**Kick-off: twin-boom reconnaissance aircraft**

Regional fire services and coast patrols want to watch smoke, floods and shipping for hours without a crew on board. They have asked us for an uncrewed fixed-wing, twin-boom reconnaissance aircraft that takes off and lands on wheels. We will build it to order, 12 a year, each fitted out for one customer.

It must:
- carry 25 kg of payload for about three hours, at 200 kg take-off mass or less, and dash at 200 km/h
- give the camera turret an open view ahead and down. The turret is 170 mm across, weighs 4.3 kg and takes four M5 screws on a 152 mm circle. A 6.5 kg recorder goes with it. Both count as payload
- stand 3.8 g at full mass
- land at 1.5 m/s of sink, with wheel drag up to half the wheel's load, and bend nothing for good
- use 400 m paved strips, and raise its nose 12 degrees on the main wheels before the tail touches
- run on 28 V, with 30 minutes of electrical power if the generator fails
- stop its engine by itself if the flight computer fails
- fly in rain
- come apart for a trailer bed of 3.3 by 1.8 m, and be rigged by two people with hand tools in an hour.

The engine is already on contract: an air-cooled opposed two-stroke twin, 37 kW at 6,500 rpm, with an 800 W generator. Its front flange has four M8 threads on a 130 mm square, and its propeller flange six M8 on a 75 mm circle.

Works cost should stay near 90,000 euros without payload, with no more than 40,000 euros of shaped tooling for the whole type.

We are a small metal and plastics workshop. We have no laminating room or curing oven, and two fitters for final assembly.

# The design

**What the aircraft has to survive**

1. At 200 kg and 3.8 g the wing lifts 200 × 9.81 × 3.8 = 7.5 kN. A landing at 1.5 m/s brings ½ × 200 × 1.5² = 225 J. For the tail I take 535 N down on each boom and 260 N sideways on each fin. At 200 km/h the air pressure is 1.9 kPa.

**Cameras in front, engine behind**

2. The engine pushes from between the booms. In the nose, its propeller would turn in front of the cameras. The 880 mm propeller turns 672 mm above the runway and clears it by 232 mm.

3. The tailplane lies across the fin tops. Low between the booms it would sit in the propeller's wake. Up here its underside passes 45 mm above the top of the disc.

4. Engine and propeller weigh 22.5 kg, about 0.74 m behind the balance point: 17 kg·m. Two 12 V, 22 Ah lead-acid batteries in the nose weigh 12.8 kg at 1.49 m: 19 kg·m. Lithium packs would cost more and then need ballast.

**A wing that parts at the trailer's width**

5. The wing spans 6.0 m and has 3.2 m². It parts 810 mm each side of the middle, so the centre wing is 1.62 m wide. A single joint on the centreline would lie where bending is highest.

6. Each outer panel carries a 60.3 × 3 mm tube of 7075 aluminium, which slides 350 mm into the 76.2 × 3.5 mm centre spar. The panel's 2.56 kN acts 1.0 m outboard of the break: 2.55 kN·m over 7,380 mm³ is 346 MPa. At least 10 kg of panel weight relieves that to about 295 MPa, against a yield near 500. One M6 screw locks the tube and a 10 mm dowel sets the angle.

7. Laminate skins are out. Riveted aluminium would suit the wing, but the nose curves both ways and would take many hours. I choose vacuum-formed PC-ABS: one mould a shape and little labour, which the cost aim asks for. It is 2.2 mm thick on the fuselage, 1.5 on the wing, and 1 on the tail and all control surfaces.

8. Such thin sheet would buckle alone. Polyurethane foam of 48 kg/m³, poured into the closed wing and tail, bonds it to spars and 6 mm plywood ribs. Printed boxes, plastic conduits and aluminium dams keep the foam off servos, looms and hinges.

**Tail loads into one tube**

9. Each boom starts as a 69.85 × 1.3 mm stub of 7075, bolted between two 4.76 mm ribs. The tail's 535 N acts 1.8 m behind the rear bolt: 960 N·m over 4,700 mm³ is about 204 MPa. Collars, pinned to the centre spar and screwed to the ribs, pass the moment on.

10. The rear boom slides into the stub and is held by two fitted 8 mm shoulder screws. The tail comes off as one unit, about 1.53 by 1.47 m.

**A frame that carries, a shell that only streamlines**

11. Four 19 mm square tubes run along the fuselage, riveted to aluminium side plates and glued into plywood bulkheads. The wing hangs on four M8 bolts; the front pair takes an estimated 4.6 kN each, through steel bushes. The shell carries air loads and small fittings.

12. The 31-litre nylon tank lies near the balance point, so trim changes little as it empties. A bulkhead with rubber seals parts it from the radios, and two sumps drain overboard.

**Springs without oil**

13. The main gear is one bow of 7075 plate, 100 mm wide at the root and 19.05 thick. Sprung struts would need machined cylinders and seals. Each wheel has about 70 N/mm, so 225 J on two wheels gives 4.0 kN and 57 mm. At the saddle, 4.0 kN × 450 mm over 6,050 mm³ is about 298 MPa. Drag of half that load bends and twists it too, to about 330 MPa against a yield near 500. The bow is clamped there, not drilled.

14. The nose leg has less room to bend. It takes an estimated 3.6 kN in a three-point landing. With 1.8 kN of drag at the ground its bend sees 1.3 kN·m over 90 × 9.53²/6 = 1,362 mm³, or 950 MPa. Aluminium would yield, so it is 42CrMo4, rolled and then hardened to about 1,350 MPa yield.

15. The leg turns in two 35 × 62 × 14 bearings, 121 mm between centres. The lower one sees 9.8 kN, close to its static rating of about 10 kN.

**Nine servos, two sizes**

16. Flaps, ailerons, elevator and steering use 10 N·m servos; rudders and throttle use 6 N·m. With 0.01 of hinge-moment coefficient per degree, the elevator at 25 degrees and 200 km/h needs 1.316 × 0.12² × 1,890 × 0.25 = 9 N·m. An aileron needs 6 and a rudder 2. Arms and horns are equal, so every linkage is 1:1.

17. The nose wheel trails 25 mm. With brakes on it carries about 380 N, so at a grip of 0.8 steering takes 8 N·m. It must be centred before touchdown.

**An engine that stays on and can be stopped**

18. Four rubber isolators on a 190 mm square carry the engine. Each is bolted through, so torn rubber can't release it. The engine runs only while the flight-control board holds a relay in. When the relay drops, it grounds the ignition and cuts fuel pump and valve.

19. Power and signal leads run along both fuselage walls, then through conduits and booms. Blind-mate plugs close with the wing and boom joints. Fuel hose has a 5 mm bore; pitot and static hoses have 3 mm.

**Making**
- Skins and lids: vacuum-formed with draft, trimmed on the router.
- Ribs, bulkheads, plates and trays: laser-cut flat; tabs and slots locate the nose decks.
- Spars, booms and longerons: sawn from stock tube, drilled in jigs.
- Hubs, axles, spindle and bushes: turned.
- Boom fairings, hatches and foam boxes: printed in nylon, as 12 aircraft a year don't repay injection moulds.
- Tank: rotationally moulded.
- Bought: engine, propeller, servos, bearings, tyres, brakes, radios, turret and fasteners.

**Assembly and service**
1. Bond and rivet the frame, then close the tub on it.
2. Fit main gear, steering head and nose leg, then tank, turret, batteries and radios.
3. Mount the engine on its isolators.
4. Build wing and tail on their spars, bond the skins, pour the foam and hang the surfaces.
5. Bolt on the centre wing; slide in booms and panels; fit tailplane, propeller and lids.
6. In the field, two wing screws and four boom screws part the aircraft. Hatches reach the wing and tail servos; the wing fairing lifts off over the pump.

**Check against the brief**
- 200 kg with 25 kg payload: not shown yet. The mass budget is 156 kg with turret and recorder; 14 kg more payload and 23 kg of fuel make 193. Adding up the pieces gives 3 kg more, which leaves only 4 kg on estimates. To be weighed before release. The 14 kg have no place in the model yet; their mounts and the balance with them must be worked out.
- Three hours: to be tested. 23 kg of petrol at 0.45 kg/kWh allows a mean of 17 kW.
- 200 km/h: to be tested. No control surface has a mass balance, so flutter must be cleared first.
- Turret view: missed straight ahead, where the fixed nose leg hides about 7 degrees. A level camera in the nose covers that strip near the horizon. Is that enough for you, or should we work out a retracting nose leg, which adds weight and cost and takes room that the batteries or the recorder now fill? We need your answer before we release the aircraft for building. Until then the model keeps the fixed leg.
- 3.8 g: to be tested. By calculation the spars hold, with the joiner at 295 MPa against about 500; the foam-backed skins need a load test.
- Landing: to be tested. By calculation the bow and the nose leg hold. The main axle's seat in the bow (up to 694 MPa against about 750, without its nut's pull) and the lower steering bearing have under a tenth to spare on estimated loads, so neither is shown to hold: a thicker seat and a larger bearing must be worked out before release. The main tyres take about 408 kg for a moment, 2.7 times what a plain 150 kg tyre is rated for, so they are a type rated at 450 kg in landing. A drop test must settle all three.
- 400 m strip: to be tested. Two 25 N·m brakes give 455 N, or 170 m from 28 m/s. The take-off run is still to be calculated.
- Nose up 12 degrees: met while rolling; skids under the fins touch at about 15. With the bow sprung 57 mm in a hard landing the propeller touches first, at about 12, so the skids must reach lower.
- 28 V, and 30 minutes without the generator: the batteries hold 528 Wh at 24 V against about 150 needed; to be tested on aged batteries.
- Engine stop: provided by the relay if the computer loses power. A hung computer could go on holding the relay in, so a watchdog that drops it must be worked out before release. Both cases are to be tested.
- Rain: lap strips and foam tape seal the lids; to be tested, with the cooling inlets in the nose open.
- Trailer: met section by section, the largest being 2.93 by 1.62 m; panels and tail need a rack above it.
- One hour's rigging: to be tested.
- Cost and tooling: not costed. Formed skins, stock tube, plate springs and lead-acid batteries serve them, but moulds and parts must be priced before we release anything.
- Known weakness: with both batteries out the aircraft tips onto its tail. They are changed one at a time, or a stand goes under a skid first. Every aircraft needs that stand in its kit, and it isn't in the model yet: a post with a broad screw foot, set to the skid's height of 597 mm, whose pin enters the socket under the skid. A label on the battery bar gives the warning, where nobody can lift a battery out without seeing it.

design.py (build123d, millimetres) builds the pieces and their assembly, and ends with product, the parts list, where each made piece names the folder of its shop programs. Its other words: bodies: what moves as one, the first standing still; joins: how the copies of a body hold; joints: a tree, each at 0 in the pose drawn; loops: pins that close a linkage; rolls: how it runs on the floor; cables: drawn only; order: each copy with the way it comes from, and how far; show: about six seconds of the product at work; set: formed after fitting; along: threaded on before the wire is fixed; yearly: how many are made in a year; spec: the ratings, loads, sizes and flows of such a product; drives: what moves each axis; tools: tool points with their payload; balances: it walks, flies, swims or balances; tolerances: datums, sizes and fits that matter, by piece. Part 1 of 7:

FILE: design.py
"""Twin-boom reconnaissance UAV. x runs along the span toward the left tip, y aft from the nose, z up from the runway."""

import math
from collections import defaultdict, namedtuple
from functools import cache

from build123d import *


# ---------------------------------------------------------------- stock, fits, fasteners
BOND = 0.2  # glue line
BUTT = 0.09  # half the glue line where two skins meet edge to edge
SHEET_LIGHT, SHEET_THIN, SHEET, SHEET_THICK, PLATE_THIN, PLATE = 0.76, 1.52, 2.28, 3.04, 4.76, 6.35
PLY_THIN, PLY, PLY_THICK = 6, 9, 12
SQUARE, SQUARE_WALL = 19.05, 1.5  # 3/4 inch square tube
PRINT_WALL, FAIRING_WALL = 1.5, 3
CLEAR = {3: 3.4, 4: 4.5, 5: 5.5, 6: 6.6, 8: 9, 10: 11, 12: 13}
RIVET_HOLE, RIVET_THREAD = 6, (4, 8.5)  # M4 rivet nut, as set: its thread lies between these depths
POP_HOLE, FITTED = 4.9, 8  # for a 4.8 blind rivet; reamed for the shoulder of an ISO 7379 screw
SEAL, SEAL_SQUEEZED = (9, 4), 2.8  # foam tape under the lids: width, thickness
PITCH = {3: 0.5, 4: 0.7, 5: 0.8, 6: 1, 8: 1.25, 10: 1.5, 12: 1.75, 16: 2}
LOW = (Align.CENTER, Align.CENTER, Align.MIN)
HIGH = (Align.CENTER, Align.CENTER, Align.MAX)

# ---------------------------------------------------------------- hull
HULL_HALF, HULL_LENGTH, NOSE_LENGTH = 165, 2270, 400
BELLY, NOSE_TIP, SEAM, ROOF = 475, 565, 720, 802
BILGE_RADIUS, SHOULDER_RADIUS = 22, 60
NOSE_POWER, BROW_POWER, CHIN_POWER = 2, 1.12, 0.8
HULL_LEAN = 1.5  # draft of the side walls, both ways from the seam
HULL_WALL, LID_GAP = 2.2, 0.6
MID_LID_FROM, FAIRING_FROM, FAIRING_FOOT = 905, 1562, 657
WINDOW_AT, WINDOW_SLOPE = (0, 35, 646), 34  # middle of the flat that carries the pilot's window; it leans back
WINDOW_SIZE, WINDOW_DROP, WINDOW_THICK, WINDOW_HOLE = (66, 76), 5, 3, 25
PEDESTAL_Y, PEDESTAL = 556, ((0, 166, 46), (62, 152, 44), (146, 94, 34))  # height, chord, thickness
WHIP_Y, BEACON_Y, BEACON_D = 585, 475, 80
PITOT_Y, PITOT_Z, PITOT_REACH, PITOT_D, PITOT_BEND, MAST_D = 68, 362, 92, 12.7, 26, 22
SWITCH_AT, SWITCH_HOLE = (405, 646), 22  # y, z on the left wall
STUB_AERIAL_AT, GROUND_SOCKET_AT = (1290, 631), (352, 522)
INLET_AT, INLET = (130, 513), (56, 16)  # cooling air for the equipment bays, in both cheeks
STATIC_AT, STATIC_HOLE = (800, 690), 8  # a flush static port in each wall
PROBE_Y, PROBE_HOLE = 122, 8
DRAINS_Y, DRAIN_D, SPILL_X = (1350, 2118, 2235), 10, -140  # drain tubes from the tank tray and the drip pan, and the overflow of the filler's well
DRAIN_BORE, DRAIN_FLANGE, DRAIN_REACH, DRAIN_PORT = 7, (16, 1), 25, 16  # each tube passes the belly with air round it, and ends this far below
BELLY_AERIAL_Y, GROUND_PLANE_D = 760, 160  # the transponder's rod aerial
LAP, LAP_THICK = (6, 9), 2  # the rubber strip behind the nose lid's seam: below and above it
JOGGLE_Y, JOGGLE_FOOT = (1551, 1578), 741  # the strip under the mid lid's rear edge
PATCH_AERIALS_Y, AERIAL_HOLE = (872, 950), 10.5
ALTIMETER_Y = 588
TURRET_Y, TURRET_Z, TURRET_D = 1190, 415, 170
LID_SCREW_Z, LID_SCREWS_Y = 731, (600, 878, 1032, 1350, 1530)
NOSE_SCREW_Y, NOSE_SCREW_Z = 300, 720
FORMER_Y, FAIRING_TAB_X, FAIRING_TAB_REACH = 1728, 60, 15  # the wing fairing comes off over the pump bay

# ---------------------------------------------------------------- wing, in its own frame: y aft of the root's leading edge, z above the chord
WING_Y, WING_Z, INCIDENCE = 1570, 690, 3
WING = Location((0, WING_Y, WING_Z), (-INCIDENCE, 0, 0))
BREAK_X, TIP_X, PANEL_GAP = 810, 2950, 1
SPAR_Y, SPAR_Z = 170, 16
SURFACE_CHORD, SURFACE_NOSE, SURFACE_DROOP = 120, 12, 4  # all flaps, ailerons, rudders and the elevator share one section
SHROUD_AHEAD, SHROUD_HALF = 8, 13.6  # where the fixed skins end ahead of a hinge line
WING_SKIN, TAIL_SKIN = 1.5, 1
# A foil: leading edge, y and z of the middle of its thickest place, thickness, hinge line, droop of its surface
ROOT_FOIL = (0, SPAR_Y, SPAR_Z, 96, 500, SURFACE_DROOP)
TIP_FOIL = (20, SPAR_Y, 22, 76, 310, SURFACE_DROOP)
TAIL_FOIL = (0, 140, 0, 56, 430, 0)
CENTRE_SPAR, JOINER, OUTER_SPAR = (76.2, 3.5), (60.325, 3), (53.975, 1.2)  # diameter, wall
JOINER_X, OUTER_SPAR_FROM, SPAR_BUSH_LENGTH, LOCK_X = (460, 1905), 1750, 40, 480
RIB_X = (990, 1325, 1490, 1680, 1871, 2030, 2185, 2390, 2760)  # between the root and tip ribs
CENTRE_RIB_X, LOOM_Y, DOWEL_Y, DOWEL_D = 400, 262, 400, 10
WING_BOLTS_Y, WING_BOLT_Z, WING_BOLT_HOLE, KEY_HOLE = (1740, 2010), 598, 8.4, 20  # in the aircraft's frame
COLLAR, COLLAR_THICK, COLLAR_SCREWS, COLLAR_PIN = (120, 88, 20), 19.05, (48, 24), (10, 24)  # they key the root and boom ribs to the centre spar
WING_PLUG, PLUG_BODY, KEY_PLUG = 30, 23, 16  # the connector at the break, and how far each half reaches behind its face; the holes over the lock screws
CONDUITS = {"centre": (32, 2), "inner": (32, 2), "outer": (20, 1.5), "fin": (25, 2)}  # they carry the looms through the foam: diameter, wall
CONDUIT_X = {"centre": (173, 656), "inner": (BREAK_X + PANEL_GAP + PLY, 1122), "outer": (1301, 2410)}
LAMP_HOLE_X, LAMP_HOLE = 2440, 12  # the tip lamp's lead leaves the aileron's bay here, inside the spar
CENTRE_POUR_AT = (60, 230)  # the centre wing's foam goes in here on both sides, under the wing fairing
ROOT_PLUG_AT, ROOT_PLUG = (151.2, 1830, 630), (15.4, 48, 36, 26)  # mating face in the aircraft's frame; width, length, height of plug and of socket
TIP_CAP = ((0, 1, 0, 0), (18, 0.94, 4, 0), (35, 0.76, 16, 16), (47, 0.5, 36, 60), (54, 0.24, 62, 120))  # outward, thickness, cut off the nose, off the tail
TIP_LAMP_D, TIP_LAMP_AT, TIP_LAMP_TURN = 24, (24, 46, 6), 50

# ---------------------------------------------------------------- control surfaces; u along the hinge line, v aft, w across
HINGE_WIRE_D, HINGE_INSET, HINGE_PLAY, NOTCH_DEPTH = 4, 20, 0.3, 24
TORQUE_TUBE, ELEVATOR_TUBE, TORQUE_TUBE_V = (11.112, 1.5), (11.112, 1.2), 31  # the elevator's is of steel
HINGE_TEE, HINGE_SCREW_PITCH = (31.75, PLATE_THIN), 19  # each hinge bracket is a slice of 1 1/4 inch tee
HINGE_BUSH, BUSH_PLAY = (5.5, 6, 9.5, 0.75), 0.06  # outside, length, flange, its thickness
HORN_HUB, HORN_HUB_V, HORN_PIN, HORN_PINS_V = 19.05, (12, 47), (3, 16), (18, 42)  # two pins key a hub to its horn, and two more to the torque tube
POUR_V, POUR_D = 52, 6  # the foam passes each rib here
FLAP_LENGTH, FLAP_INNER_HINGE, SURFACE_GAP = 1062, 185, 4
ELEVATOR_LENGTH, RUDDER_LENGTH = 1316, 330
WING_ARM, TAIL_ARM, LINK_LENGTH = 85, 50, 115  # arm and horn are equal, so each linkage is 1:1
ROD_END_BORE, ROD_END_WIDTH, ROD_END_EYE, ROD_END_HEAD, ROD_END_BALL, ROD_END_REACH, ROD_END_THREAD, ROD_END_NECK = 4, 7, 5, 14, 9.5, 24, 11, 8
HORN_FACE = ROD_END_WIDTH / 2 + HINGE_PLAY  # from a hinge to the rib beside it
SERVO_REACH = 11  # from a servo's face to its arm
SERVO_WIDE, SERVO_THICK, SERVO_NOSE, SERVO_LONG = 62, 28, 20, {"large": 96, "small": 66}
SERVO_SCREWS = [(v, w) for v in (-14, 36) for w in (-8, 8)]
SERVO_SHAFT, SERVO_FLATS, ARM_GRIP = 12, 8, 0.02  # each arm is broached this much tighter than the flats, and its screw draws it on
HATCH_U, HATCH_V, HATCH_LAP, HATCH_THICK = (-130, 14), (-42, 48), 12, 1.5  # the opening under a servo, about its arm
HATCH_SCREWS = [(u, v) for u in (-118, 8) for v in (-48, 54)]
HATCH_TIP_ROOM = (4.5, 7)  # round a hatch screw's tip: diameter, depth under the skin's outside
REAR_SPAR_V = -ROD_END_REACH - SQUARE / 2

# ---------------------------------------------------------------- booms and tail
BOOM_X, BOOM_Z = 690, 103  # z in the wing's frame
BOOM_SOCKET, TAIL_SOCKET, BOOM_TUBE = (69.85, 1.3), (69.85, 1.4), (66.675, 1.2)  # the tube slides into the first, and is bonded into the second
BOOM_STUB_Y, BOOM_TUBE_Y, TAIL_SOCKET_Y = (190, 1335), (1135, 1885), (1735, 2555)
BOOM_BOLTS_Y, BOOM_JOINT_Y, BOOM_LOOM_Y = (220, 465), (1175, 1295), 290
BOOM_EARS, EAR_FOOT, EAR_RADIUS, EAR_FILLET = ((40, 40), (72, 44)), 10, 14, 15  # reach of each ear's base ahead of and behind its bolt, and the base's z
EAR_SLOTS = ((181, 258), (397, 515))  # in the upper skin, under the boom fairing
BOOM_RING, BOOM_PLUG, LOOM_DROP, LOOM_HOLE = (44, 20), 20, 15, 20  # ring: bore, length; the looms run this far under the axis
BOOM_FAIRING = ((78, 5, 60), (92, 22, 90), (120, 39, 119), (160, 51, 138), (205, 56, 143), (495, 56, 143), (548, 51, 142.5), (600, 40, 141.5))  # y, half width, top
TAIL_Y, FIN_FOOT, FIN_HEAD, TAIL_Z = 3690, 730, 1064, 1185
TAIL_SPAR = (25.4, 1.5)
POD_Y, POD_RADIUS, POD_SEAT = (2085, 2560, 2625), 37, 39  # the fin root's sleeve along the boom; the fin's spars and bolt heads seat this far from its axis
CORNER_X, CORNER_TAIL = 660, 62  # inner face of a tail corner; how far its fin part reaches behind the hinge line
CORNER_WIDTH, TAIL_TIP = 59, ((0, 1, 0, 0), (6, 0.9, 5, 3), (12, 0.64, 19, 16), (16, 0.3, 44, 50))
TAIL_RIB_X, FIN_RIB_Z = (-657, -440, -235, -30, 200, 430, 657), (733.2, 870)
TAIL_WHIP_Y, TAIL_LOOM_Y, TAIL_LOOM_D, FIN_PORT_Z = 3795, 215, CONDUITS["fin"][0] + BOND, 1082
SKID, SKID_SOCKET = (30, 25, 5), (12, 15)  # under each fin: diameter, height, bevel; its socket takes the pin of a tail stand
PLUG_LENGTH, SLEEVE, SLEEVE_HOLE = 30, (12.7, 3), 12.8  # they keep the bolts from crushing the tubes
BOOM_SLEEVE, BOOM_SLEEVE_HOLE = (19.05, 6.35), 19.447  # the hole is 49/64 inch
SPIGOT_REACH, SPIGOT_HOLE = 70, 22.225  # a spigot passes through each boom and this far up the fin's post

# ---------------------------------------------------------------- fuselage frame
BULKHEAD_Y = {"nose": 315, "front": 560, "mid": 900, "tank": 1320, "aft": 2140}
FIREWALL_Y, SHIELD = 2255, 0.46
LONGERON_X = 125
LOWER_LONGERON_Z, UPPER_LONGERON_Z = BELLY + HULL_WALL + BOND + SQUARE / 2, 625
TRAY_Z = UPPER_LONGERON_Z + SQUARE / 2
SIDE_PLATE_X = LONGERON_X + SQUARE / 2
ROOT_RIB_X = SIDE_PLATE_X + SHEET + BOND + PLATE / 2
CHANNEL_X, CHANNEL_Z = 149, (514, 582)  # loom ways along both walls
LANE_X, LANE_FOOT, LANE_PITCH = CHANNEL_X - 3, CHANNEL_Z[0] + 9, 8.5  # each lead has a lane in them
LANES, LOOM_SEAL = {1: (4, 3, 3, 5, 6, 4, 7), -1: (4, 3, 5, 5, 6, 5, 4)}, 4  # the leads that pass the tank bulkhead on the left and on the right, from below; thickness of its seals
LOWER_DECK_Z, UPPER_DECK_Z, DECK, DECK_TONGUES = 518, 600, PLATE_THIN, (80, 60)  # tongues: half widths of the lower and the upper deck in the bulkheads
WEB_X, PLATE_FOOT = LONGERON_X - SQUARE / 2, LOWER_LONGERON_Z - 7.5  # the longerons' inner faces; the lower edge of the plates on them
DECK_HALF, DECK_TABS_Y, DECK_TAB = WEB_X - SHEET - BOND / 2, (352, 442, 532), 36
POPS_Y = {"nose": (434, 472, 510, 548), "front": (581, 735, 888), "mid": (921, 1120, 1308), "tank": (1342, 1500, 1690, 1774, 1934, 1985, 2127), "angle": (2226, 2240)}  # blind rivets in all four longerons
ANGLE, ANGLE_Z = (38.1, 3.175), (479, 790)  # they carry the engine's bolts to the longerons
LID_PLUG_AT, LID_PLUG, LOOM_NOTCH = (-141, 690), 22, (30, 11)  # the nose lid's leads part in the front bulkhead, and pass over the bulkheads in notches
SILL_Z, SILL_X = (708, 740), 162.1
TANK_HALF, TANK_Y, TANK_Z, TANK_HUMP, TANK_WALL, TANK_RADIUS = 112, (1332, 2137), (481.9, 631.5), (1548, 780), 3, 18
TANK_STRAP_Y, TANK_PADS_Y, TANK_PAD = (1640, 2080), (1400, 1560, 1720, 1890, 2070), 4  # the foam is squeezed to 3
FILLER_Y, FILLER_D, FILLER_FLANGE, FILLER_PCD, CAP_D = 1475, 40, 72, 58, 80
WELL_D, SENDER_AT, PICK_UPS_Y, END_PAD_Z = 100, (-45, 1385), (1400, 2040), 585
GASKET, GASKET_SQUEEZED = 2, 1.6
PAN_HALF, PAN_HIGH, PUMP_DRAINS_Y = 108, 12, (2175, 2235)  # the drip pan under valve and pump, and the holes in their tray

# ---------------------------------------------------------------- equipment
BATTERY, BATTERY_Y, TIE_ROD_X, TIE_ROD = (181, 76, 167), 232, 101, 200
BATTERY_TAPE, BATTERY_GAP = 2, 1.4  # foam tape round both batteries, and what it is squeezed to
BATTERY_WELL = (BATTERY[0] + 2 * BATTERY_GAP, 2 * BATTERY[1] + 2 * BATTERY_GAP, 4)
FUSE_X, FUSE, FUSE_PITCH = 15, (40, 22, 14), 52
BATTERY_LABEL_X, BATTERY_LABEL = -56, (68, 30, 0.5)  # on the battery bar, between the fuse and a tie rod
TRAY_DAMPER = (15, 15)  # four of them keep the engine's vibration from the inertial sensor
TRAYS = {"avionics": (572, 897, TRAY_Z + TRAY_DAMPER[1]), "radio": (912, 1317, TRAY_Z), "payload": (572, 897, LOWER_LONGERON_Z + SQUARE / 2), "pump": (2152, 2250, LOWER_LONGERON_Z + SQUARE / 2)}  # from, to, underside
AVIONICS_Z = TRAYS["avionics"][2] + SHEET
TRAY_SCREW_INSET, BOX_EAR = 22, 7
TRAY_SCREWS_Y = {name: (start + TRAY_SCREW_INSET, 2202 if name == "pump" else end - TRAY_SCREW_INSET) for name, (start, end, _) in TRAYS.items()}
BOXES = {  # tray, middle, size
    "Satellite receiver": ("avionics", (72, 835), (56, 70, 28)),
    "Command radio": ("radio", (-62, 1010), (84, 130, 56)),
    "Video transmitter": ("radio", (62, 1010), (84, 130, 62)),
    "Transponder": ("radio", (-62, 1215), (84, 130, 48)),
    "Generator regulator": ("radio", (62, 1215), (84, 130, 52)),
    "Mission recorder": ("payload", (0, 745), (190, 250, 105)),
    "Fuel pump": ("pump", (55, 2210), (56, 56, 58)),
    "Fuel valve": ("pump", (-55, 2210), (44, 44, 52)),
}
VIDEO_SOCKETS = {  # coaxial: case, end (-1 in front), x and z from the middle of that end
    "pilot in": ("Mission recorder", -1, -40, 24), "turret in": ("Mission recorder", 1, -30, 0), "recorder out": ("Mission recorder", 1, 30, 0), "transmitter in": ("Video transmitter", -1, 26, 0),
}
TURRET_VIDEO_X, MANIFOLD_AT, MANIFOLD_PITCH = -30, (-70, 762), 9
BOARD_THICK, STANDOFF = 1.6, 10
BOARDS = {"power": ((0, 672), (170, 130)), "control": ((-45, 825), (100, 80))}  # middle, size
BOARD_HOLE_INSET = 5
PLUG_COLUMN, PLUG_PITCH = 77, 18
PLUG_COLUMNS = {1: ("left wing", "left tail", "sender", "nose", "lid", "payload"), -1: ("right wing", "right tail", "elevator", "throttle", "engine", "avionics")}
POWER_PLUGS = {"battery": (14, -55), "regulator": (14, 55), "control": (-24, 57), "radio": (-52, 57), "video": (46, 57), "brakes": (48, -57), "engine stop": (-36, -57),
               **{name: (hand * PLUG_COLUMN, (2.5 - k) * PLUG_PITCH) for hand, names in PLUG_COLUMNS.items() for k, name in enumerate(names)}}
CONTROL_PLUGS = {"power": (0, -33), "radio": (0, 33), "satellite": (43, 0), "payload": (-43, 0)}
AIR_PORT, HEIGHT_PORT = (-28, 19), (-28, 6)  # the airspeed sensor and the barometer on the flight control board
DAMPER, DAMPER_PITCH, TURRET_BASE, TURRET_PCD = (15, 15), 170, 130, 152
RING_Z = LOWER_LONGERON_Z + SQUARE / 2 + DAMPER[1]
FIREWALL_WAYS = {"fuel": (0, 545), "generator": (25, 650), "ignition": (-25, 695), "throttle": (-40, 745)}
BRAKE_WAY = (LANE_X, 56)  # x, and how far behind the axle the brake leads leave the belly; the overflow hose leaves it as far ahead

# ---------------------------------------------------------------- landing gear
MAIN_Y, MAIN_TYRE, MAIN_RIM = 1854, (220, 66), (102, 120, 26)  # tyre: diameter, width; rim: seat, flange, half width
NOSE_TYRE, NOSE_RIM = (160, 48), (72, 86, 19)
HUB_WEB, RIM_WALL, SPOKES = 4, 4, 3
MAIN_HUB_X, BRAKE = 575, (100, 18, 22)  # brake: diameter, depth, its screws' distance from the axle
BOW_THICK, BOW_RADIUS, BOW_X, BOW_WIDTH = 19.05, 250, 524, (100, 62)  # x of a leg's outer face; width at the root and at the axle
BOW_TOP = LOWER_LONGERON_Z - SQUARE / 2 - SHEET_THICK
BOW_BOLT_PITCH, BOW_PAD = 118, (20, 136)  # the bolts pass ahead of and behind the bow, which is clamped and not drilled
SADDLE_THICK, SADDLE_BASE, SADDLE_PLAY = 19.05, 14, 1
STEER_Y, LEG_TOP, LEG_THICK, LEG_RADIUS, LEG_RAKE = 372, 460, 9.53, 102, 34
LEG_WIDTH = (90, 52)
LEG_TAIL_Y, LEG_BEND_Y, LEG_FOOT = 478, 332, 90  # the leg ends this far from the axle
FORK_THICK, FORK_INSIDE, FORK_RADIUS, FORK_WEB, FORK_DEPTH, FORK_AXLE, FORK_EYE = PLATE, 72, 9, 62, 44, 22, 12
SPINDLE_FOOT, FOOT_SCREWS, CLAMP_PLATE = (72, 12), (24, 14), (76, 12.7)  # the plate reaches past the screws, so the leg bends most at its edge, away from the holes
SPINDLE_SHOULDER, SPINDLE_FILLET = 43, 1
HOUSING_D, HOUSING_BORE, HOUSING_FLANGE, HOUSING_PCD, SHIM = 72, 55, 94, 83, 2
BEARINGS = {"6000": (10, 26, 8, 15.1, 0.3), "6004": (20, 42, 12, 27, 0.3), "6007": (35, 62, 14, 46, 1)}  # bore, outside, width, inner ring, edge
SEAT_PLAY, JOURNAL_PLAY, AXLE_SEAT = 0.03, 0.02, 15  # outer rings are set in retaining compound, inner rings slide on and are clamped; the axle's seat in the bow

# ---------------------------------------------------------------- power plant
THRUST_Z, MOUNT_PITCH, ISOLATOR = 672, 190, (50, 30)
ISOLATOR_HOLE, REBOUND, SNUBBER = 30, 16, (10.5, 50, 3)  # each mount is bolted through, so the plate stays captive if its rubber tears
CRUSH_TUBE = (10.5, 20, PLY_THICK + SHIELD)  # it takes each mount bolt's clamp past the plywood
ENGINE_PLATE_Y = FIREWALL_Y + PLY_THICK + SHIELD + SNUBBER[2] + ISOLATOR[1]
CRANKCASE_Y, CYLINDER_Y, PROP_Y = (2360, 2560), 2450, 2650
PILLAR_PITCH, CASE_FLANGE = 130, (156, 22)  # the crankcase's front flange: side, thickness
PROP_D, PROP_PITCH, PROP_HUB, PROP_PCD, PROP_PARKED = 880, 640, (112, 50), 75, 16
CRUSH_D, DOG = 100, (41, 36, 24, 20)  # a ground starter with a freewheel turns the engine by this hexagon: diameter, flats, length, bore
CARB_Y, THROTTLE_Z, THROTTLE_X, THROTTLE_SWING = 2475, 800, 62, 80


# ================================================================ shapes that several pieces share
def polar(radius, angle):
    return radius * math.cos(math.radians(angle)), radius * math.sin(math.radians(angle))


def tan(angle):
    return math.tan(math.radians(angle))


def holes(d, points):
    """Round holes in the open sketch."""
    with Locations(*points):
        Circle(d / 2, mode=Mode.SUBTRACT)


def window(x0, x1, y0, y1, radius=0):
    """A rectangular opening in the open sketch."""
    with Locations(((x0 + x1) / 2, (y0 + y1) / 2)):
        if radius:
            RectangleRounded(abs(x1 - x0), abs(y1 - y0), radius, mode=Mode.SUBTRACT)
        else:
            Rectangle(abs(x1 - x0), abs(y1 - y0), mode=Mode.SUBTRACT)


def bore(at, along, d, depth, mode=Mode.SUBTRACT):
    """A cylinder in the open part, from a point along a direction."""
    with Locations(Plane(at, z_dir=along).location):
        Cylinder(d / 2, depth, align=LOW, mode=mode)


def boss(at, along, d, height):
    bore(at, along, d, height, Mode.ADD)


def block(x0, x1, y0, y1, z0, z1, mode=Mode.ADD):
    with Locations(((x0 + x1) / 2, (y0 + y1) / 2, (z0 + z1) / 2)):
        Box(abs(x1 - x0), abs(y1 - y0), abs(z1 - z0), mode=mode)


def chain(runs, place):
    """A closed wire from runs of points: two make a line, more a Bezier curve; gaps between runs are closed by lines."""
    edges = []
    for run, following in zip(runs, runs[1:] + runs[:1]):
        points = [Vector(place(*p)) for p in run]
        if len(points) > 1:
            edges.append(Edge.make_line(*points) if len(points) == 2 else Edge.make_bezier(*points))
        start = Vector(place(*following[0]))
        if (start - points[-1]).length > 1e-6:
            edges.append(Edge.make_line(points[-1], start))
    return Wire(edges)


def flat(runs):
    """The face inside such runs, for a sketch."""
    face = Face(chain(runs, lambda a, b: (a, b, 0)))
    return face if face.normal_at().Z > 0 else -face


def backward(runs):
    return [run[::-1] for run in runs[::-1]]


def turned(profile):
    """A body of revolution about z from (radius, z) corners."""
    with BuildPart() as piece:
        with BuildSketch(Plane.XZ):
            add(flat([[p] for p in profile]))
        revolve(axis=Axis.Z)
    return piece.part


def tube(size, length, cross=()):
    """Round tube (diameter, wall), or square tube (wall), from z = 0; cross: holes (point, direction, diameter, depth)."""
    with BuildPart() as piece:
        with BuildSketch():
            if isinstance(size, tuple):
                Circle(size[0] / 2)
                Circle(size[0] / 2 - size[1], mode=Mode.SUBTRACT)
            else:
                Rectangle(SQUARE, SQUARE)
                Rectangle(SQUARE - 2 * size, SQUARE - 2 * size, mode=Mode.SUBTRACT)
        extrude(amount=length)
        for hole in cross:
            bore(*hole)
    return piece.part


def mirrored(shape):
    with BuildPart() as piece:
        add(shape)
        mirror(about=Plane.YZ, mode=Mode.REPLACE)
    return piece.part


# ================================================================ hull
def hull_runs(y, side, inset=0, rim=None):
    """The hull's outline (x, z) at y, above (1) or below (-1) the seam, from the left rim to the right; rim carries the walls on to that height."""
    along = min((y - inset) / (NOSE_LENGTH - inset), 1)
    full = (1 - (1 - along) ** NOSE_POWER) ** (1 / NOSE_POWER)
    seam = seam_height(y)
    half = (HULL_HALF - inset) * full
    edge = NOSE_TIP + (ROOF - inset - NOSE_TIP) * full**BROW_POWER if side > 0 else NOSE_TIP - (NOSE_TIP - BELLY - inset) * full**CHIN_POWER
    radius, depth = (SHOULDER_RADIUS - inset, ROOF - SEAM - inset) if side > 0 else (BILGE_RADIUS - inset, SEAM - BELLY - inset)
    oval = (1 - along) ** 1.5
    across = half * (radius / (HULL_HALF - inset) * (1 - oval) + 0.85 * oval)
    rise = (edge - seam) * (radius / depth * (1 - oval) + 0.9 * oval)

    def wall(z):
        return half - side * (z - seam) * tan(HULL_LEAN) * min(2 * full, 1), z

    start, knee, crown = wall(seam if rim is None else rim), wall(edge - rise), wall(edge)[0]
    left = [[start, knee], [knee, wall(edge - 0.45 * rise), (crown - 0.45 * across, edge), (crown - across, edge)]]
    return left + backward([[(-x, z) for x, z in run] for run in left])


def seam_height(y):
    return NOSE_TIP + (SEAM - NOSE_TIP) * math.sin(math.pi / 2 * min(y / NOSE_LENGTH, 1))


def hull_body(side, start, end, inset=0, past=0, rim=None):
    """The solid hull on one side of the seam, between two stations; past carries it over the seam, rim to a fixed height."""
    def section(y):
        return Face(chain(hull_runs(y, side, inset, seam_height(y) - side * past if rim is None else rim), lambda x, z: (x, y, z)))

    with BuildPart() as body:
        if start < NOSE_LENGTH:
            loft([section(inset + (NOSE_LENGTH - inset) * (1 - math.cos(math.radians(a)))) for a in range(4, 89, 6)] + [section(NOSE_LENGTH)])
        first = max(start, NOSE_LENGTH)
        extrude(section(first), amount=end - first, dir=(0, 1, 0))
    return body.part


def wall_point(y, z, inset=0):
    """A point on the straight left wall, and the way out of it."""
    side = 1 if z > SEAM else -1
    return Vector(HULL_HALF - inset - abs(z - SEAM) * tan(HULL_LEAN), y, z), Vector(1, 0, side * tan(HULL_LEAN)).normalized()


def window_plane(inset=0):
    out = Vector(0, *polar(1, 180 - WINDOW_SLOPE))
    return Plane(Vector(WINDOW_AT) - out * inset, x_dir=(1, 0, 0), z_dir=out)


@cache
def nose_lid_body(inset=0, past=0, rim=None, beyond=0):
    with BuildPart() as body:
        add(hull_body(1, 0, MID_LID_FROM - LID_GAP + beyond, inset, past, rim))
        split(bisect_by=window_plane(inset), keep=Keep.BOTTOM)
    return body.part


@cache
def chin_body(inset=0):
    return hull_body(-1, 0, NOSE_LENGTH + 1, inset)


@cache
def nose_point(y, z):
    """A point on the curved left side of the nose, and the way out of it."""
    body = nose_lid_body() if z > seam_height(y) else chin_body()
    point, out = max(body.find_intersection_points(Axis((0, y, z), (1, 0, 0))), key=lambda hit: hit[0].X)
    return point, out if out.X > 0 else -out


def wing_saddle(side):
    """Runs (y, z) along the wing's upper or lower surface, 1 mm clear of it, in the aircraft's frame."""
    return [[tuple((WING * Pos(0, y, z)).position)[1:] for y, z in run] for run in foil_runs(ROOT_FOIL, side, -1, whole=True)]


def notch_corner(gap, z):
    """Where the wing fairing's front edge turns aft toward the leading edge."""
    y = FAIRING_FROM + gap
    return [(y, z + 5.5), (y, z), (y + 5.5, z)]


def tub_notch():
    under = wing_saddle(-1)
    return [[(FAIRING_FROM, SEAM + 20)], notch_corner(0, under[0][0][1]), *under, [(HULL_LENGTH + 20, FAIRING_FOOT - 1), (HULL_LENGTH + 20, SEAM + 20)]]


def belly_openings():
    with BuildSketch() as openings:
        with Locations((0, TURRET_Y)):
            Circle(TURRET_D / 2 + 5)
        with Locations((0, STEER_Y)):
            Circle(HOUSING_D / 2 + 1)
        with Locations((0, PITOT_Y)):
            Circle(MAST_D / 2)
        with Locations(*[(s * BRAKE_WAY[0], MAIN_Y + BRAKE_WAY[1]) for s in (1, -1)]):
            Circle(5)
        with Locations(*[(0, y) for y in DRAINS_Y]):
            Circle(DRAIN_PORT / 2)
        with Locations((-BRAKE_WAY[0], MAIN_Y - BRAKE_WAY[1])):
            Circle(4)
        with Locations(*[(s * LONGERON_X, MAIN_Y) for s in (1, -1)]):
            RectangleRounded(BOW_PAD[0] + 2, BOW_PAD[1] + 2, 5)
    return openings.sketch


def inlet_opening():
    with BuildSketch(Plane.YZ) as opening:
        with Locations(INLET_AT):
            SlotOverall(*INLET)
    return opening.sketch


def tub_holes():
    """Drilled: point, direction, diameter, depth."""
    def side_hole(y, z, d, hand=1):
        point, out = (nose_point if y < NOSE_LENGTH else wall_point)(y, z)
        start = point + out
        return (hand * start.X, start.Y, start.Z), (-hand * out.X, -out.Y, -out.Z), d, 6

    wing_bolts = [side_hole(y, WING_BOLT_Z, KEY_HOLE, hand) for y in WING_BOLTS_Y for hand in (1, -1)]
    ports = [side_hole(*STATIC_AT, STATIC_HOLE, hand) for hand in (1, -1)]
    belly = [((0, y, BELLY - 1), (0, 0, 1), d, 6) for y, d in ((ALTIMETER_Y, 12), (BELLY_AERIAL_Y, AERIAL_HOLE))]
    return [side_hole(*SWITCH_AT, SWITCH_HOLE), side_hole(*GROUND_SOCKET_AT, SWITCH_HOLE + 0.5), side_hole(*STUB_AERIAL_AT, AERIAL_HOLE), *wing_bolts, *ports, *belly]


def make_fuselage_tub():
    with BuildPart() as tub:
        add(hull_body(-1, 0, HULL_LENGTH))
        add(hull_body(-1, 0, HULL_LENGTH + 1, HULL_WALL, past=1), mode=Mode.SUBTRACT)
        with BuildSketch(Plane.YZ):
            add(flat(tub_notch()))
        extrude(amount=HULL_HALF + 5, both=True, mode=Mode.SUBTRACT)
        with BuildSketch(Plane.XY.offset(BELLY - 2)):
            add(belly_openings())
        extrude(amount=60, mode=Mode.SUBTRACT)
        extrude(inlet_opening(), amount=HULL_HALF, both=True, mode=Mode.SUBTRACT)
        for hole in tub_holes():
            bore(*hole)
    return tub.part


def lid_screws(start, end):
    """Seats of a lid's screws on both sides: point and the way out."""
    seats = [wall_point(y, LID_SCREW_Z) for y in LID_SCREWS_Y if start < y < end] + ([nose_point(NOSE_SCREW_Y, NOSE_SCREW_Z)] if start == 0 else [])
    left = [(p, Vector(n.X, n.Y, 0).normalized()) for p, n in seats]
    return left + [(Vector(-p.X, p.Y, p.Z), Vector(-n.X, n.Y, n.Z)) for p, n in left]


@cache
def probe_seat():
    """Where the air temperature probe sits on the brow, and the way out of it."""
    point, out = max(nose_lid_body().find_intersection_points(Axis((0, PROBE_Y, 0), (0, 0, 1))), key=lambda hit: hit[0].Z)
    return point, out if out.Z > 0 else -out


def lid_holes(start, end):
    screws = [(tuple(p + n), tuple(-n), CLEAR[4], 5) for p, n in lid_screws(start, end)]
    pane = window_plane(-1)
    fittings = [((0, y, ROOF + 1), (0, 0, -1), 16, 5) for y in (BEACON_Y, WHIP_Y + 25)] + [(tuple(pane.origin), tuple(-pane.z_dir), WINDOW_HOLE, 5)]
    point, out = probe_seat()
    fittings.append((tuple(point + out), tuple(-out), PROBE_HOLE, 5))
    aerials = [((0, y, ROOF + 1), (0, 0, -1), AERIAL_HOLE, 5) for y in PATCH_AERIALS_Y if start < y < end]
    return screws + aerials + (fittings if start == 0 else [])


def make_nose_lid():
    with BuildPart() as lid:
        add(nose_lid_body(past=-LID_GAP))
        add(nose_lid_body(HULL_WALL, past=1, beyond=1), mode=Mode.SUBTRACT)
        for hole in lid_holes(0, MID_LID_FROM):
            bore(*hole)
    return lid.part


def filler_opening():
    with BuildSketch() as opening:
        with Locations((0, FILLER_Y)):
            Circle(CAP_D / 2 + 2)
    return opening.sketch


def make_mid_lid():
    with BuildPart() as lid:
        add(hull_body(1, MID_LID_FROM, FAIRING_FROM - LID_GAP, past=-LID_GAP))
        add(hull_body(1, MID_LID_FROM - 1, FAIRING_FROM, HULL_WALL, past=1), mode=Mode.SUBTRACT)
        extrude(filler_opening(), amount=ROOF + 1, mode=Mode.SUBTRACT)
        for hole in lid_holes(MID_LID_FROM, FAIRING_FROM):
            bore(*hole)
    return lid.part


def fairing_notch():
    over = wing_saddle(1)
    (y, z), (tail, _) = over[0][0], over[-1][-1]
    return [[(FAIRING_FROM - 20, FAIRING_FOOT - 20), (FAIRING_FROM - 20, z + 14)], [(FAIRING_FROM - 6, z + 14)], [(y - 3, z + 1)], *over, [(tail + 24, FAIRING_FOOT - 3)]]


FAIRING_TABS = [(hand * FAIRING_TAB_X, y, way) for y, way in ((FORMER_Y + PLY_THIN, 1), (FIREWALL_Y, -1)) for hand in (1, -1)]  # x, the face it is on, the way it points


def fairing_holes():
    return [((x, y + way * FAIRING_TAB_REACH, ROOF + 1), (0, 0, -1), CLEAR[4], 5) for x, y, way in FAIRING_TABS]


def make_wing_fairing():
    with BuildPart() as fairing:
        add(hull_body(1, FAIRING_FROM + LID_GAP, HULL_LENGTH, rim=FAIRING_FOOT))
        add(hull_body(1, FAIRING_FROM, HULL_LENGTH + 1, HULL_WALL, rim=FAIRING_FOOT - 1), mode=Mode.SUBTRACT)
        with BuildSketch(Plane.YZ):
            add(flat(fairing_notch()))
        extrude(amount=HULL_HALF + 5, both=True, mode=Mode.SUBTRACT)
        for hole in fairing_holes():
            bore(*hole)
    return fairing.part


def lap_strip(x0, x1, y0, y1):
    """Stuck inside the tub's rim; its upper half lies against the nose lid and turns the rain back at the seam."""
    with BuildPart() as strip:
        with BuildSketch(Plane.XY.offset(BELLY)):
            for inset, mode in ((HULL_WALL + BOND, Mode.ADD), (HULL_WALL + BOND + LAP_THICK, Mode.SUBTRACT)):
                with BuildSketch(mode=mode):
                    with Locations((0, NOSE_LENGTH)):
                        Ellipse(HULL_HALF - inset, NOSE_LENGTH - inset)
                        Rectangle(2 * (HULL_HALF - inset), 2 * NOSE_LENGTH, align=(Align.CENTER, Align.MIN))
                    window(-HULL_HALF, HULL_HALF, 0, inset + 1.2)
        extrude(amount=ROOF - BELLY)
        with BuildSketch(Plane.YZ):
            with BuildLine():
                edges = [Spline([(y, seam_height(y) + rise) for y in range(0, MID_LID_FROM, 40)]) for rise in (-LAP[0], LAP[1])]
                for end in (0, 1):
                    Line(edges[0] @ end, edges[1] @ end)
            make_face()
        extrude(amount=HULL_HALF, both=True, mode=Mode.INTERSECT)
        block(x0, x1, y0, y1, BELLY, ROOF, Mode.INTERSECT)
    return strip.part


def make_nose_lap_strip():
    return lap_strip(-HULL_HALF, HULL_HALF, 0, NOSE_SCREW_Y - 16)


def make_left_lap_strip():
    return lap_strip(0, HULL_HALF, BULKHEAD_Y["nose"] + PLY + 1, BULKHEAD_Y["front"] - 1)


def make_right_lap_strip():
    return mirrored(make_left_lap_strip())


def roof_arch(start, end, outer, inner):
    """In the open part: a band under the roof, from sill to sill, between two stations and two depths."""
    with BuildSketch(frame_plane(start)) as band:
        add(flat(hull_runs(NOSE_LENGTH, 1, outer, JOGGLE_FOOT)))
        add(flat(hull_runs(NOSE_LENGTH, 1, inner, JOGGLE_FOOT - 1)), mode=Mode.SUBTRACT)
    extrude(band.sketch, amount=start - end)


def make_joggle_strip():
    """Bonded under the wing fairing's front edge; its step carries the mid lid's seal."""
    step = HULL_WALL + SEAL_SQUEEZED
    with BuildPart() as strip:
        roof_arch(*JOGGLE_Y, step, step + LAP_THICK)
        roof_arch(FAIRING_FROM + 1, JOGGLE_Y[1], HULL_WALL + BOND, step + LAP_THICK)
    return strip.part


def make_lid_seal():
    with BuildPart() as tape:
        roof_arch(0, SEAL[0], HULL_WALL + SEAL_SQUEEZED - SEAL[1], HULL_WALL + SEAL_SQUEEZED)
    return tape.part


# ================================================================ aerofoils and skins
def hinge_point(foil, v, w):
    """(y, z) in a foil of a point v aft of its hinge line and w above it."""
    c, s = polar(1, foil[5])
    return foil[4] + v * c + w * s, SURFACE_CHORD * s - v * s + w * c


def foil_runs(foil, side, inset=0, whole=False):
    """The upper (1) or lower (-1) curve of a foil from the nose to the shroud's edge, or on to the trailing edge."""
    lead, spar_y, spar_z, thick = foil[:4]
    nose, crest = lead + inset, spar_z + side * (thick / 2 - inset)
    end_y, end_z = foil[4] - SHROUD_AHEAD, hinge_point(foil, -SHROUD_AHEAD, side * (SHROUD_HALF - inset))[1]
    run, shoulder = end_y - spar_y, 0.3 * crest + side * (0.1 * thick - 0.6 * inset)
    runs = [[(nose, 0), (nose + 0.05 * abs(shoulder), shoulder), (nose + 0.36 * (spar_y - nose), crest), (spar_y, crest)],
            [(spar_y, crest), (spar_y + 0.3 * run, crest), (end_y - 0.35 * run, end_z + 0.44 * (crest - end_z)), (end_y, end_z)]]
    return runs + ([[(end_y, end_z), (foil[4] + SURFACE_CHORD, side * (WING_SKIN + BUTT - inset))]] if whole else [])


def foil_at(x):
    share = min(max((x - BREAK_X) / (TIP_X - BREAK_X), 0), 1)
    return tuple(a + (b - a) * share for a, b in zip(ROOT_FOIL, TIP_FOIL))


def across(x):
    return lambda y, z: (x, y, z)


@cache
def skin(stations, side, wall, whole=False, sunk=0):
    """One skin, ruled between two (x, foil) stations; its outer face lies sunk under the foil."""
    def curve(foil, inset):
        (nose, *front), *rear = foil_runs(foil, side, inset, whole)
        return [[(nose[0], side * BUTT), *front], *rear]

    with BuildPart() as piece:
        loft([Face(chain(curve(foil, sunk) + backward(curve(foil, sunk + wall)), across(x))) for x, foil in stations], ruled=True)
    return piece.part


def pierced(shell, openings, drilled=()):
    with BuildPart() as piece:
        add(shell)
        extrude(openings, amount=80, both=True, mode=Mode.SUBTRACT)
        for hole in drilled:
            bore(*hole)
    return piece.part


CENTRE = ((-BREAK_X, ROOT_FOIL), (BREAK_X, ROOT_FOIL))
PANEL = ((BREAK_X + PANEL_GAP, ROOT_FOIL), (TIP_X, TIP_FOIL))
SWEEP = math.degrees(math.atan2(ROOT_FOIL[4] - TIP_FOIL[4], TIP_X - BREAK_X))
HINGE_LINE = Pos(BREAK_X, *hinge_point(ROOT_FOIL, 0, 0)) * Rot(0, 0, -SWEEP) * Rot(-SURFACE_DROOP, 0, 0)  # in the wing's frame
FLAP_U, AILERON_U = SURFACE_GAP + FLAP_LENGTH / 2, 2 * SURFACE_GAP + 1.5 * FLAP_LENGTH
FLAP_HINGES = (-FLAP_LENGTH / 2 + HINGE_INSET, -FLAP_INNER_HINGE, FLAP_INNER_HINGE, FLAP_LENGTH / 2 - HINGE_INSET)
ELEVATOR_HINGES = (-ELEVATOR_LENGTH / 2 + HINGE_INSET, 0, ELEVATOR_LENGTH / 2 - HINGE_INSET)
RUDDER_HINGES = (-RUDDER_LENGTH / 2 + HINGE_INSET, RUDDER_LENGTH / 2 - HINGE_INSET)
WING_HORNS = ((FLAP_U - FLAP_INNER_HINGE, -1), (AILERON_U + FLAP_INNER_HINGE, 1))  # the hinge beside each horn, and the way from its servo to it
ARM_U = HORN_FACE + PLATE_THIN / 2
FIN_LENGTH = FIN_HEAD - FIN_FOOT


Hatch = namedtuple("Hatch", "stations wall place way")  # the lower skin it is in; place: under the servo's arm; way: from the servo to its arm


def wing_hatch(hinge, way):
    spot = (HINGE_LINE * Pos(hinge - way * ARM_U, -LINK_LENGTH, -28)).position
    return Hatch(PANEL, WING_SKIN, Pos(spot.X, spot.Y) * Rot(0, 0, -SWEEP), way)


WING_HATCHES = [wing_hatch(*horn) for horn in WING_HORNS]


def hatch_outline(hatch, lap=0):
    with BuildSketch() as outline:
        with Locations((hatch.way * sum(HATCH_U) / 2, sum(HATCH_V) / 2)):
            RectangleRounded(HATCH_U[1] - HATCH_U[0] + 2 * lap, HATCH_V[1] - HATCH_V[0] + 2 * lap, 6 + lap / 2)
    return hatch.place * outline.sketch


def hatch_openings(*hatches):
    return Sketch([hatch_outline(hatch).face() for hatch in hatches])


def hatch_seats(hatch):
    """Where its screws meet the outside of the skin, and the way out of it."""
    shell, up = skin(hatch.stations, -1, hatch.wall), hatch.place.z_axis.direction
    hits = [min(shell.find_intersection_points(Axis((hatch.place * Pos(hatch.way * u, v)).position, up)), key=lambda hit: hit[0].Z) for u, v in HATCH_SCREWS]
    return [(point, out if out.Z < 0 else -out) for point, out in hits]


def hatch_holes(*hatches, hand=1):
    seats = [(point + out * 2, -out) for hatch in hatches for point, out in hatch_seats(hatch)]
    return [((hand * p.X, p.Y, p.Z), (hand * way.X, way.Y, way.Z), CLEAR[3], 4) for p, way in seats]


def hatched_skin(*hatches):
    return pierced(skin(hatches[0].stations, -1, hatches[0].wall), hatch_openings(*hatches), hatch_holes(*hatches))


def hatch_cover(hatch):
    """It laps over the skin; the servo's arm leaves through a slot."""
    with BuildSketch() as slot:
        SlotOverall(76, 9, rotation=90)
    with BuildPart() as cover:
        add(skin(hatch.stations, -1, HATCH_THICK, sunk=-HATCH_THICK - BOND))
        extrude(hatch_outline(hatch, HATCH_LAP), amount=80, both=True, mode=Mode.INTERSECT)
    return pierced(cover.part, hatch.place * slot.sketch, hatch_holes(hatch))


def make_left_flap_hatch():
    return hatch_cover(WING_HATCHES[0])


def make_left_aileron_hatch():
    return hatch_cover(WING_HATCHES[1])


def make_right_flap_hatch():
    return mirrored(make_left_flap_hatch())


def make_right_aileron_hatch():
    return mirrored(make_left_aileron_hatch())


def centre_openings(side):
    """Above: the boom ribs' ears, the tail looms, the joiners' lock screws and the pouring holes. Below: the root ribs' ears and the root plugs."""
    with BuildSketch() as openings:
        for hand in (1, -1):
            if side > 0:
                for start, end in EAR_SLOTS:
                    with Locations(*[(hand * BOOM_X + s * BOOM_CHEEK, (start + end) / 2) for s in (1, -1)]):
                        SlotOverall(end - start, 8, rotation=90)
                with Locations((hand * BOOM_X, BOOM_LOOM_Y), (hand * LOCK_X, SPAR_Y), (hand * CENTRE_POUR_AT[0], CENTRE_POUR_AT[1])):
                    Circle(KEY_PLUG / 2)
            else:
                with Locations(*[(hand * ROOT_RIB_X, y) for y, _ in wing_lugs()]):
                    SlotOverall(66, 9, rotation=90)
                with Locations((hand * ROOT_PLUG_AT[0], LOOM_Y)):
                    RectangleRounded(ROOT_PLUG[0] + 2, ROOT_PLUG[1] + 8, 3.5)
    return openings.sketch


def wing_lugs():
    """The two wing bolts of each side, as (y, z) in the wing's frame."""
    return [tuple((WING.inverse() * Pos(0, y, WING_BOLT_Z)).position)[1:] for y in WING_BOLTS_Y]


def make_centre_upper_skin():
    return pierced(skin(CENTRE, 1, WING_SKIN, whole=True), centre_openings(1))


def make_centre_lower_skin():
    return pierced(skin(CENTRE, -1, WING_SKIN, whole=True), centre_openings(-1))


def make_left_upper_skin():
    return skin(PANEL, 1, WING_SKIN)


def make_left_lower_skin():
    return hatched_skin(*WING_HATCHES)


def make_right_upper_skin():
    return mirrored(make_left_upper_skin())


def make_right_lower_skin():
    return mirrored(make_left_lower_skin())


TAILPLANE = ((BOND / 2 - CORNER_X, TAIL_FOIL), (CORNER_X - BOND / 2, TAIL_FOIL))
FIN = ((-FIN_LENGTH / 2, TAIL_FOIL), (FIN_LENGTH / 2, TAIL_FOIL))
TAIL_FLANK, SURFACE_SLOPE = 3.7, math.degrees(math.asin((SURFACE_NOSE - TAIL_SKIN - 0.1) / SURFACE_CHORD))


def tail_hatch(stations, hinge):
    """Its edges stand square to the skin's flank."""
    way = math.copysign(1, hinge)
    return Hatch(stations, TAIL_SKIN, Rot(TAIL_FLANK, 0, 0) * Pos(hinge - way * ARM_U, TAIL_FOIL[4] - LINK_LENGTH), way)


ELEVATOR_HATCH, RUDDER_HATCHES = tail_hatch(TAILPLANE, ELEVATOR_HINGES[0]), {"left": tail_hatch(FIN, RUDDER_HINGES[0]), "right": tail_hatch(FIN, RUDDER_HINGES[1])}


def make_left_rudder_hatch():
    return hatch_cover(RUDDER_HATCHES["left"])


def make_right_rudder_hatch():
    return mirrored(make_left_rudder_hatch())


def make_tailplane_upper_skin():
    return skin(TAILPLANE, 1, TAIL_SKIN)


def make_tailplane_lower_skin():
    return hatched_skin(ELEVATOR_HATCH)


def make_fin_outer_skin():
    return skin(FIN, 1, TAIL_SKIN)


def make_left_fin_inner_skin():
    return hatched_skin(RUDDER_HATCHES["left"])


def make_right_fin_inner_skin():
    return mirrored(make_left_fin_inner_skin())


def surface_half(inset, length=SURFACE_CHORD):
    """Half of a control surface's section (v, w): a round nose and a straight flank."""
    radius = SURFACE_NOSE - inset
    knee = polar(radius, 90 - SURFACE_SLOPE)
    tail = (length, knee[1] - (length - knee[0]) * tan(SURFACE_SLOPE))
    with BuildSketch() as half:
        with BuildLine():
            ThreePointArc((-radius, 0), polar(radius, 135), knee)
            Polyline(knee, tail, (length, 0), (-radius, 0))
        make_face()
    return half.sketch

def hinge_notches(length, hinges):
    with BuildSketch() as notches:
        for u in hinges:
            reach = HORN_FACE + PLATE_THIN + 0.6
            ends = (u - reach, u + reach) if length / 2 - abs(u) > 2 * HINGE_INSET else (u - math.copysign(reach, u), math.copysign(length / 2 + 12, u))
            with Locations((sum(ends) / 2, 0)):
                RectangleRounded(abs(ends[1] - ends[0]), 2 * NOTCH_DEPTH, 3.5)
    return Rot(-SURFACE_SLOPE, 0, 0) * notches.sketch


def surface_skin(length, hinges):
    """Two of these, one turned over, close a control surface."""
    with BuildPart() as half:
        with BuildSketch(Plane.YZ):
            add(surface_half(0))
            add(surface_half(TAIL_SKIN), mode=Mode.SUBTRACT)
            window(-2 * SURFACE_NOSE, 0, -BUTT, BUTT)
        extrude(amount=length / 2, both=True)
        extrude(hinge_notches(length, hinges), amount=20, both=True, mode=Mode.SUBTRACT)
    return half.part


def make_flap_skin():
    return surface_skin(FLAP_LENGTH, FLAP_HINGES)


def make_elevator_skin():
    return surface_skin(ELEVATOR_LENGTH, ELEVATOR_HINGES)


def make_rudder_skin():
    return surface_skin(RUDDER_LENGTH, RUDDER_HINGES)


def foil_section(foil, x, inset=0, thick=1, nose=0, tail=0):
    """A whole section at x, thinned and shortened for a rounded tip; hollow ones end where the walls meet."""
    lead, chord = foil[0], foil[4] + SURFACE_CHORD - foil[0]
    halves = []
    for side in (1, -1):
        runs = foil_runs(foil, side, inset / thick, whole=True)
        if inset:
            (y0, z0), (y1, z1) = runs[-1]
            share = (SHROUD_HALF - (inset + 0.8) / thick) / (SHROUD_HALF - WING_SKIN)
            runs[-1] = [(y0, z0), (y0 + (y1 - y0) * share, z0 + (z1 - z0) * share)]
        halves.append(runs)
    return Face(chain(halves[0] + backward(halves[1]), lambda y, z: (x, lead + nose + (y - lead) * (chord - nose - tail) / chord, z * thick)))


def tip_body(foil, x, rows, inset=0):
    """A rounded tip from x outward; with inset, the room inside it."""
    rows = [(-1, *rows[0][1:]), *[(out - inset * (1 - thick), thick, nose, tail) for out, thick, nose, tail in rows[1:-1]]] if inset else rows
    with BuildPart() as body:
        loft([foil_section(foil, x + out, inset, *rest) for out, *rest in rows])
    return body.part


# ================================================================ wing structure
def rib_outline(foil, skin_wall, whole=False):
    """In the open sketch: a rib inside the skins, round the rear spar, which lies in a notch or, in a whole rib, in a hole."""
    inset, half = skin_wall + 0.15, SQUARE / 2 + 0.12
    upper, lower = (foil_runs(foil, side, inset) for side in (1, -1))
    tail = [[(foil[4] + 85, side * 1.6 + 2.3)] for side in (1, -1)] if whole else []
    add(flat(upper + tail + backward(lower)))
    front, back = REAR_SPAR_V - half - (0 if whole or foil == TAIL_FOIL else 0.4), REAR_SPAR_V + half
    corners = [(front, half), (back, half), (back, -half), (front, -half)] if whole else [(front, half), (back - 2, half), (back - 2, 30), (0, 30), (0, -30), (back - 2, -30), (back - 2, -half), (front, -half)]
    add(flat([[hinge_point(foil, v, w)] for v, w in corners]), mode=Mode.SUBTRACT)


def nose_window(foil, spar_d, inset=0):
    """In the open sketch: the window ahead of the spar."""
    lead, spar_y, spar_z, thick = foil[:4]
    start, end = lead + 42, spar_y - spar_d / 2 - 14
    with Locations(((start + end) / 2, 0.75 * spar_z)):
        SlotOverall(end - start - 2 * inset, 0.44 * thick - 2 * inset, rotation=0.4 * spar_z, mode=Mode.SUBTRACT)


def rib_windows(foil, spar_d, loom_y, loom_d, aft_to=None):
    """In the open sketch: the nose window, the loom's hole and, where there is room, a lightening slot behind it."""
    spar_z, hinge = foil[2], foil[4]
    nose_window(foil, spar_d)
    holes(loom_d, [(loom_y, min(spar_z, SPAR_Z))])
    start, end = loom_y + 28, aft_to or hinge - 66
    if end - start > 45:
        with Locations(((start + end) / 2, 0.85 * spar_z)):
            SlotOverall(end - start, 22, rotation=-foil[5] / 2, mode=Mode.SUBTRACT)


def loom_y(x):
    return LOOM_Y - 36 * min(max((x - BREAK_X) / (TIP_X - BREAK_X), 0), 1)


def spar_d(x):
    return (JOINER if x < JOINER_X[1] else OUTER_SPAR)[0]


def servo_holes(foil):
    holes(SERVO_SHAFT + 6, [hinge_point(foil, -LINK_LENGTH, 0)])
    holes(CLEAR[4], [hinge_point(foil, v - LINK_LENGTH, w) for v, w in SERVO_SCREWS])


def wing_rib(x, thick=PLY_THIN, root=False):
    foil = foil_at(x + thick / 2)
    with BuildPart() as rib:
        with BuildSketch(Plane.YZ):
            rib_outline(foil, WING_SKIN)
            holes(spar_d(x) + BOND, [(SPAR_Y, SPAR_Z)])
            loom = (LOOM_Y, WING_PLUG if root else CONDUITS["inner"][0] + BOND) if x < CONDUIT_X["inner"][1] else (loom_y(x), CONDUITS["outer"][0] + 2 * BOND)
            rib_windows(foil, spar_d(x), *loom, DOWEL_Y - 22 if root else None)
            if root:
                holes(DOWEL_D + 0.1, [(DOWEL_Y, SPAR_Z - 3)])
        extrude(amount=thick / 2, both=True)
    return rib.part


def make_panel_root_rib():
    return wing_rib(BREAK_X + PANEL_GAP + PLY / 2, PLY, root=True)


def make_wing_rib_1():
    return wing_rib(RIB_X[0])


def make_wing_rib_2():
    return wing_rib(RIB_X[1])


def make_wing_rib_3():
    return wing_rib(RIB_X[2])


def make_wing_rib_4():
    return wing_rib(RIB_X[3])


def make_wing_rib_5():
    return wing_rib(RIB_X[4])


def make_wing_rib_6():
    return wing_rib(RIB_X[5])


def make_wing_rib_7():
    return wing_rib(RIB_X[6])


def make_wing_rib_8():
    return wing_rib(RIB_X[7])


def make_wing_rib_9():
    return wing_rib(RIB_X[8])


def make_tip_rib():
    return wing_rib(TIP_X - PLY_THIN / 2)


def servo_rib_u(hinge, way):
    return hinge - way * (HORN_FACE + PLATE_THIN + SERVO_REACH - PLY_THIN / 2)


def servo_rib_x(which):
    return (HINGE_LINE * Pos(servo_rib_u(*WING_HORNS[which]), 0, 0)).position.X


def rib_place(x, swept=False):
    y = foil_at(x)[4]
    return Pos(x, y, 0) * Rot(0, 0, -SWEEP if swept else 0) * Pos(0, -y, 0)


def servo_rib(which):
    """It stands square to the swept hinge line, so the main spar passes it in a slot."""
    x = servo_rib_x(which)
    foil = foil_at(x)
    with BuildPart() as rib:
        with BuildSketch(Plane.YZ):
            rib_outline(foil, WING_SKIN)
            with Locations((foil[4] - (foil[4] - SPAR_Y) / math.cos(math.radians(SWEEP)), SPAR_Z)):
                SlotOverall(spar_d(x) + 1.3, spar_d(x) + BOND, mode=Mode.SUBTRACT)
            servo_holes(foil)
            nose_window(foil, spar_d(x))
            if which == 0:
                holes(22, [(loom_y(x), SPAR_Z)])
        extrude(amount=PLY_THIN / 2, both=True)
    return rib.part


def make_flap_servo_rib():
    return servo_rib(0)


def make_aileron_servo_rib():
    return servo_rib(1)


def collar_screws():
    return [(a * COLLAR_SCREWS[0], b * COLLAR_SCREWS[1]) for a in (1, -1) for b in (1, -1)]


def centre_rib_seats(keyed=False):
    """In the open sketch: the holes for both spars and, in a keyed rib, for its collar's screws."""
    holes(CENTRE_SPAR[0] + BOND, [(SPAR_Y, SPAR_Z)])
    half = SQUARE / 2 + 0.12
    add(flat([[hinge_point(ROOT_FOIL, REAR_SPAR_V + a * half, b * half)] for a, b in ((-1, 1), (1, 1), (1, -1), (-1, -1))]), mode=Mode.SUBTRACT)
    if keyed:
        holes(CLEAR[6], [(SPAR_Y + y, SPAR_Z + z) for y, z in collar_screws()])


def ear(y, z, foot, base, radius, hole):
    """In the open sketch: it reaches from its foot inside a rib out to a bolt at (y, z); base: its reach ahead of and behind the bolt."""
    add(flat([[(y - base[0], foot)], [(y - radius, z)], [(y + radius, z)], [(y + base[1], foot)]]))
    with Locations((y, z)):
        Circle(radius)
    holes(hole, [(y, z)])


def make_root_rib():
    with BuildPart() as rib:
        with BuildSketch(Plane.YZ):
            rib_outline(ROOT_FOIL, WING_SKIN, whole=True)
            for (y, z), depth in zip(wing_lugs(), (26, 11)):
                ear(y, z, SPAR_Z - depth, (26, 26), 17, WING_BOLT_HOLE)
            centre_rib_seats(keyed=True)
            nose_window(ROOT_FOIL, CENTRE_SPAR[0])
        extrude(amount=PLATE / 2, both=True)
    return rib.part


def make_boom_rib():
    """Its two ears carry the whole tail, and it closes the centre wing's foam off."""
    with BuildPart() as rib:
        with BuildSketch(Plane.YZ) as outline:
            rib_outline(ROOT_FOIL, WING_SKIN, whole=True)
            for y, base in zip(BOOM_BOLTS_Y, BOOM_EARS):
                ear(y, BOOM_Z, EAR_FOOT, base, EAR_RADIUS, FITTED)
                roots = outline.vertices().filter_by(lambda v: y - base[0] < v.X < y + base[1] and SPAR_Z - 2 < v.Y < BOOM_Z - EAR_RADIUS)
                fillet([roots.sort_by(Axis.X)[end] for end in (0, -1)], EAR_FILLET)
            centre_rib_seats(keyed=True)
            holes(CONDUITS["centre"][0] + BOND, [(LOOM_Y, SPAR_Z)])
        extrude(amount=PLATE_THIN / 2, both=True)
    return rib.part


def centre_rib(thick, loom_d, dowel=False):
    with BuildPart() as rib:
        with BuildSketch(Plane.YZ):
            rib_outline(ROOT_FOIL, WING_SKIN, whole=True)
            centre_rib_seats()
            rib_windows(ROOT_FOIL, CENTRE_SPAR[0], LOOM_Y, loom_d, DOWEL_Y - 22 if dowel else 420)
            if dowel:
                holes(DOWEL_D + 0.2, [(DOWEL_Y, SPAR_Z - 3)])
        extrude(amount=thick / 2, both=True)
    return rib.part


def make_centre_rib():
    return centre_rib(PLY_THIN, CONDUITS["centre"][0] + BOND)
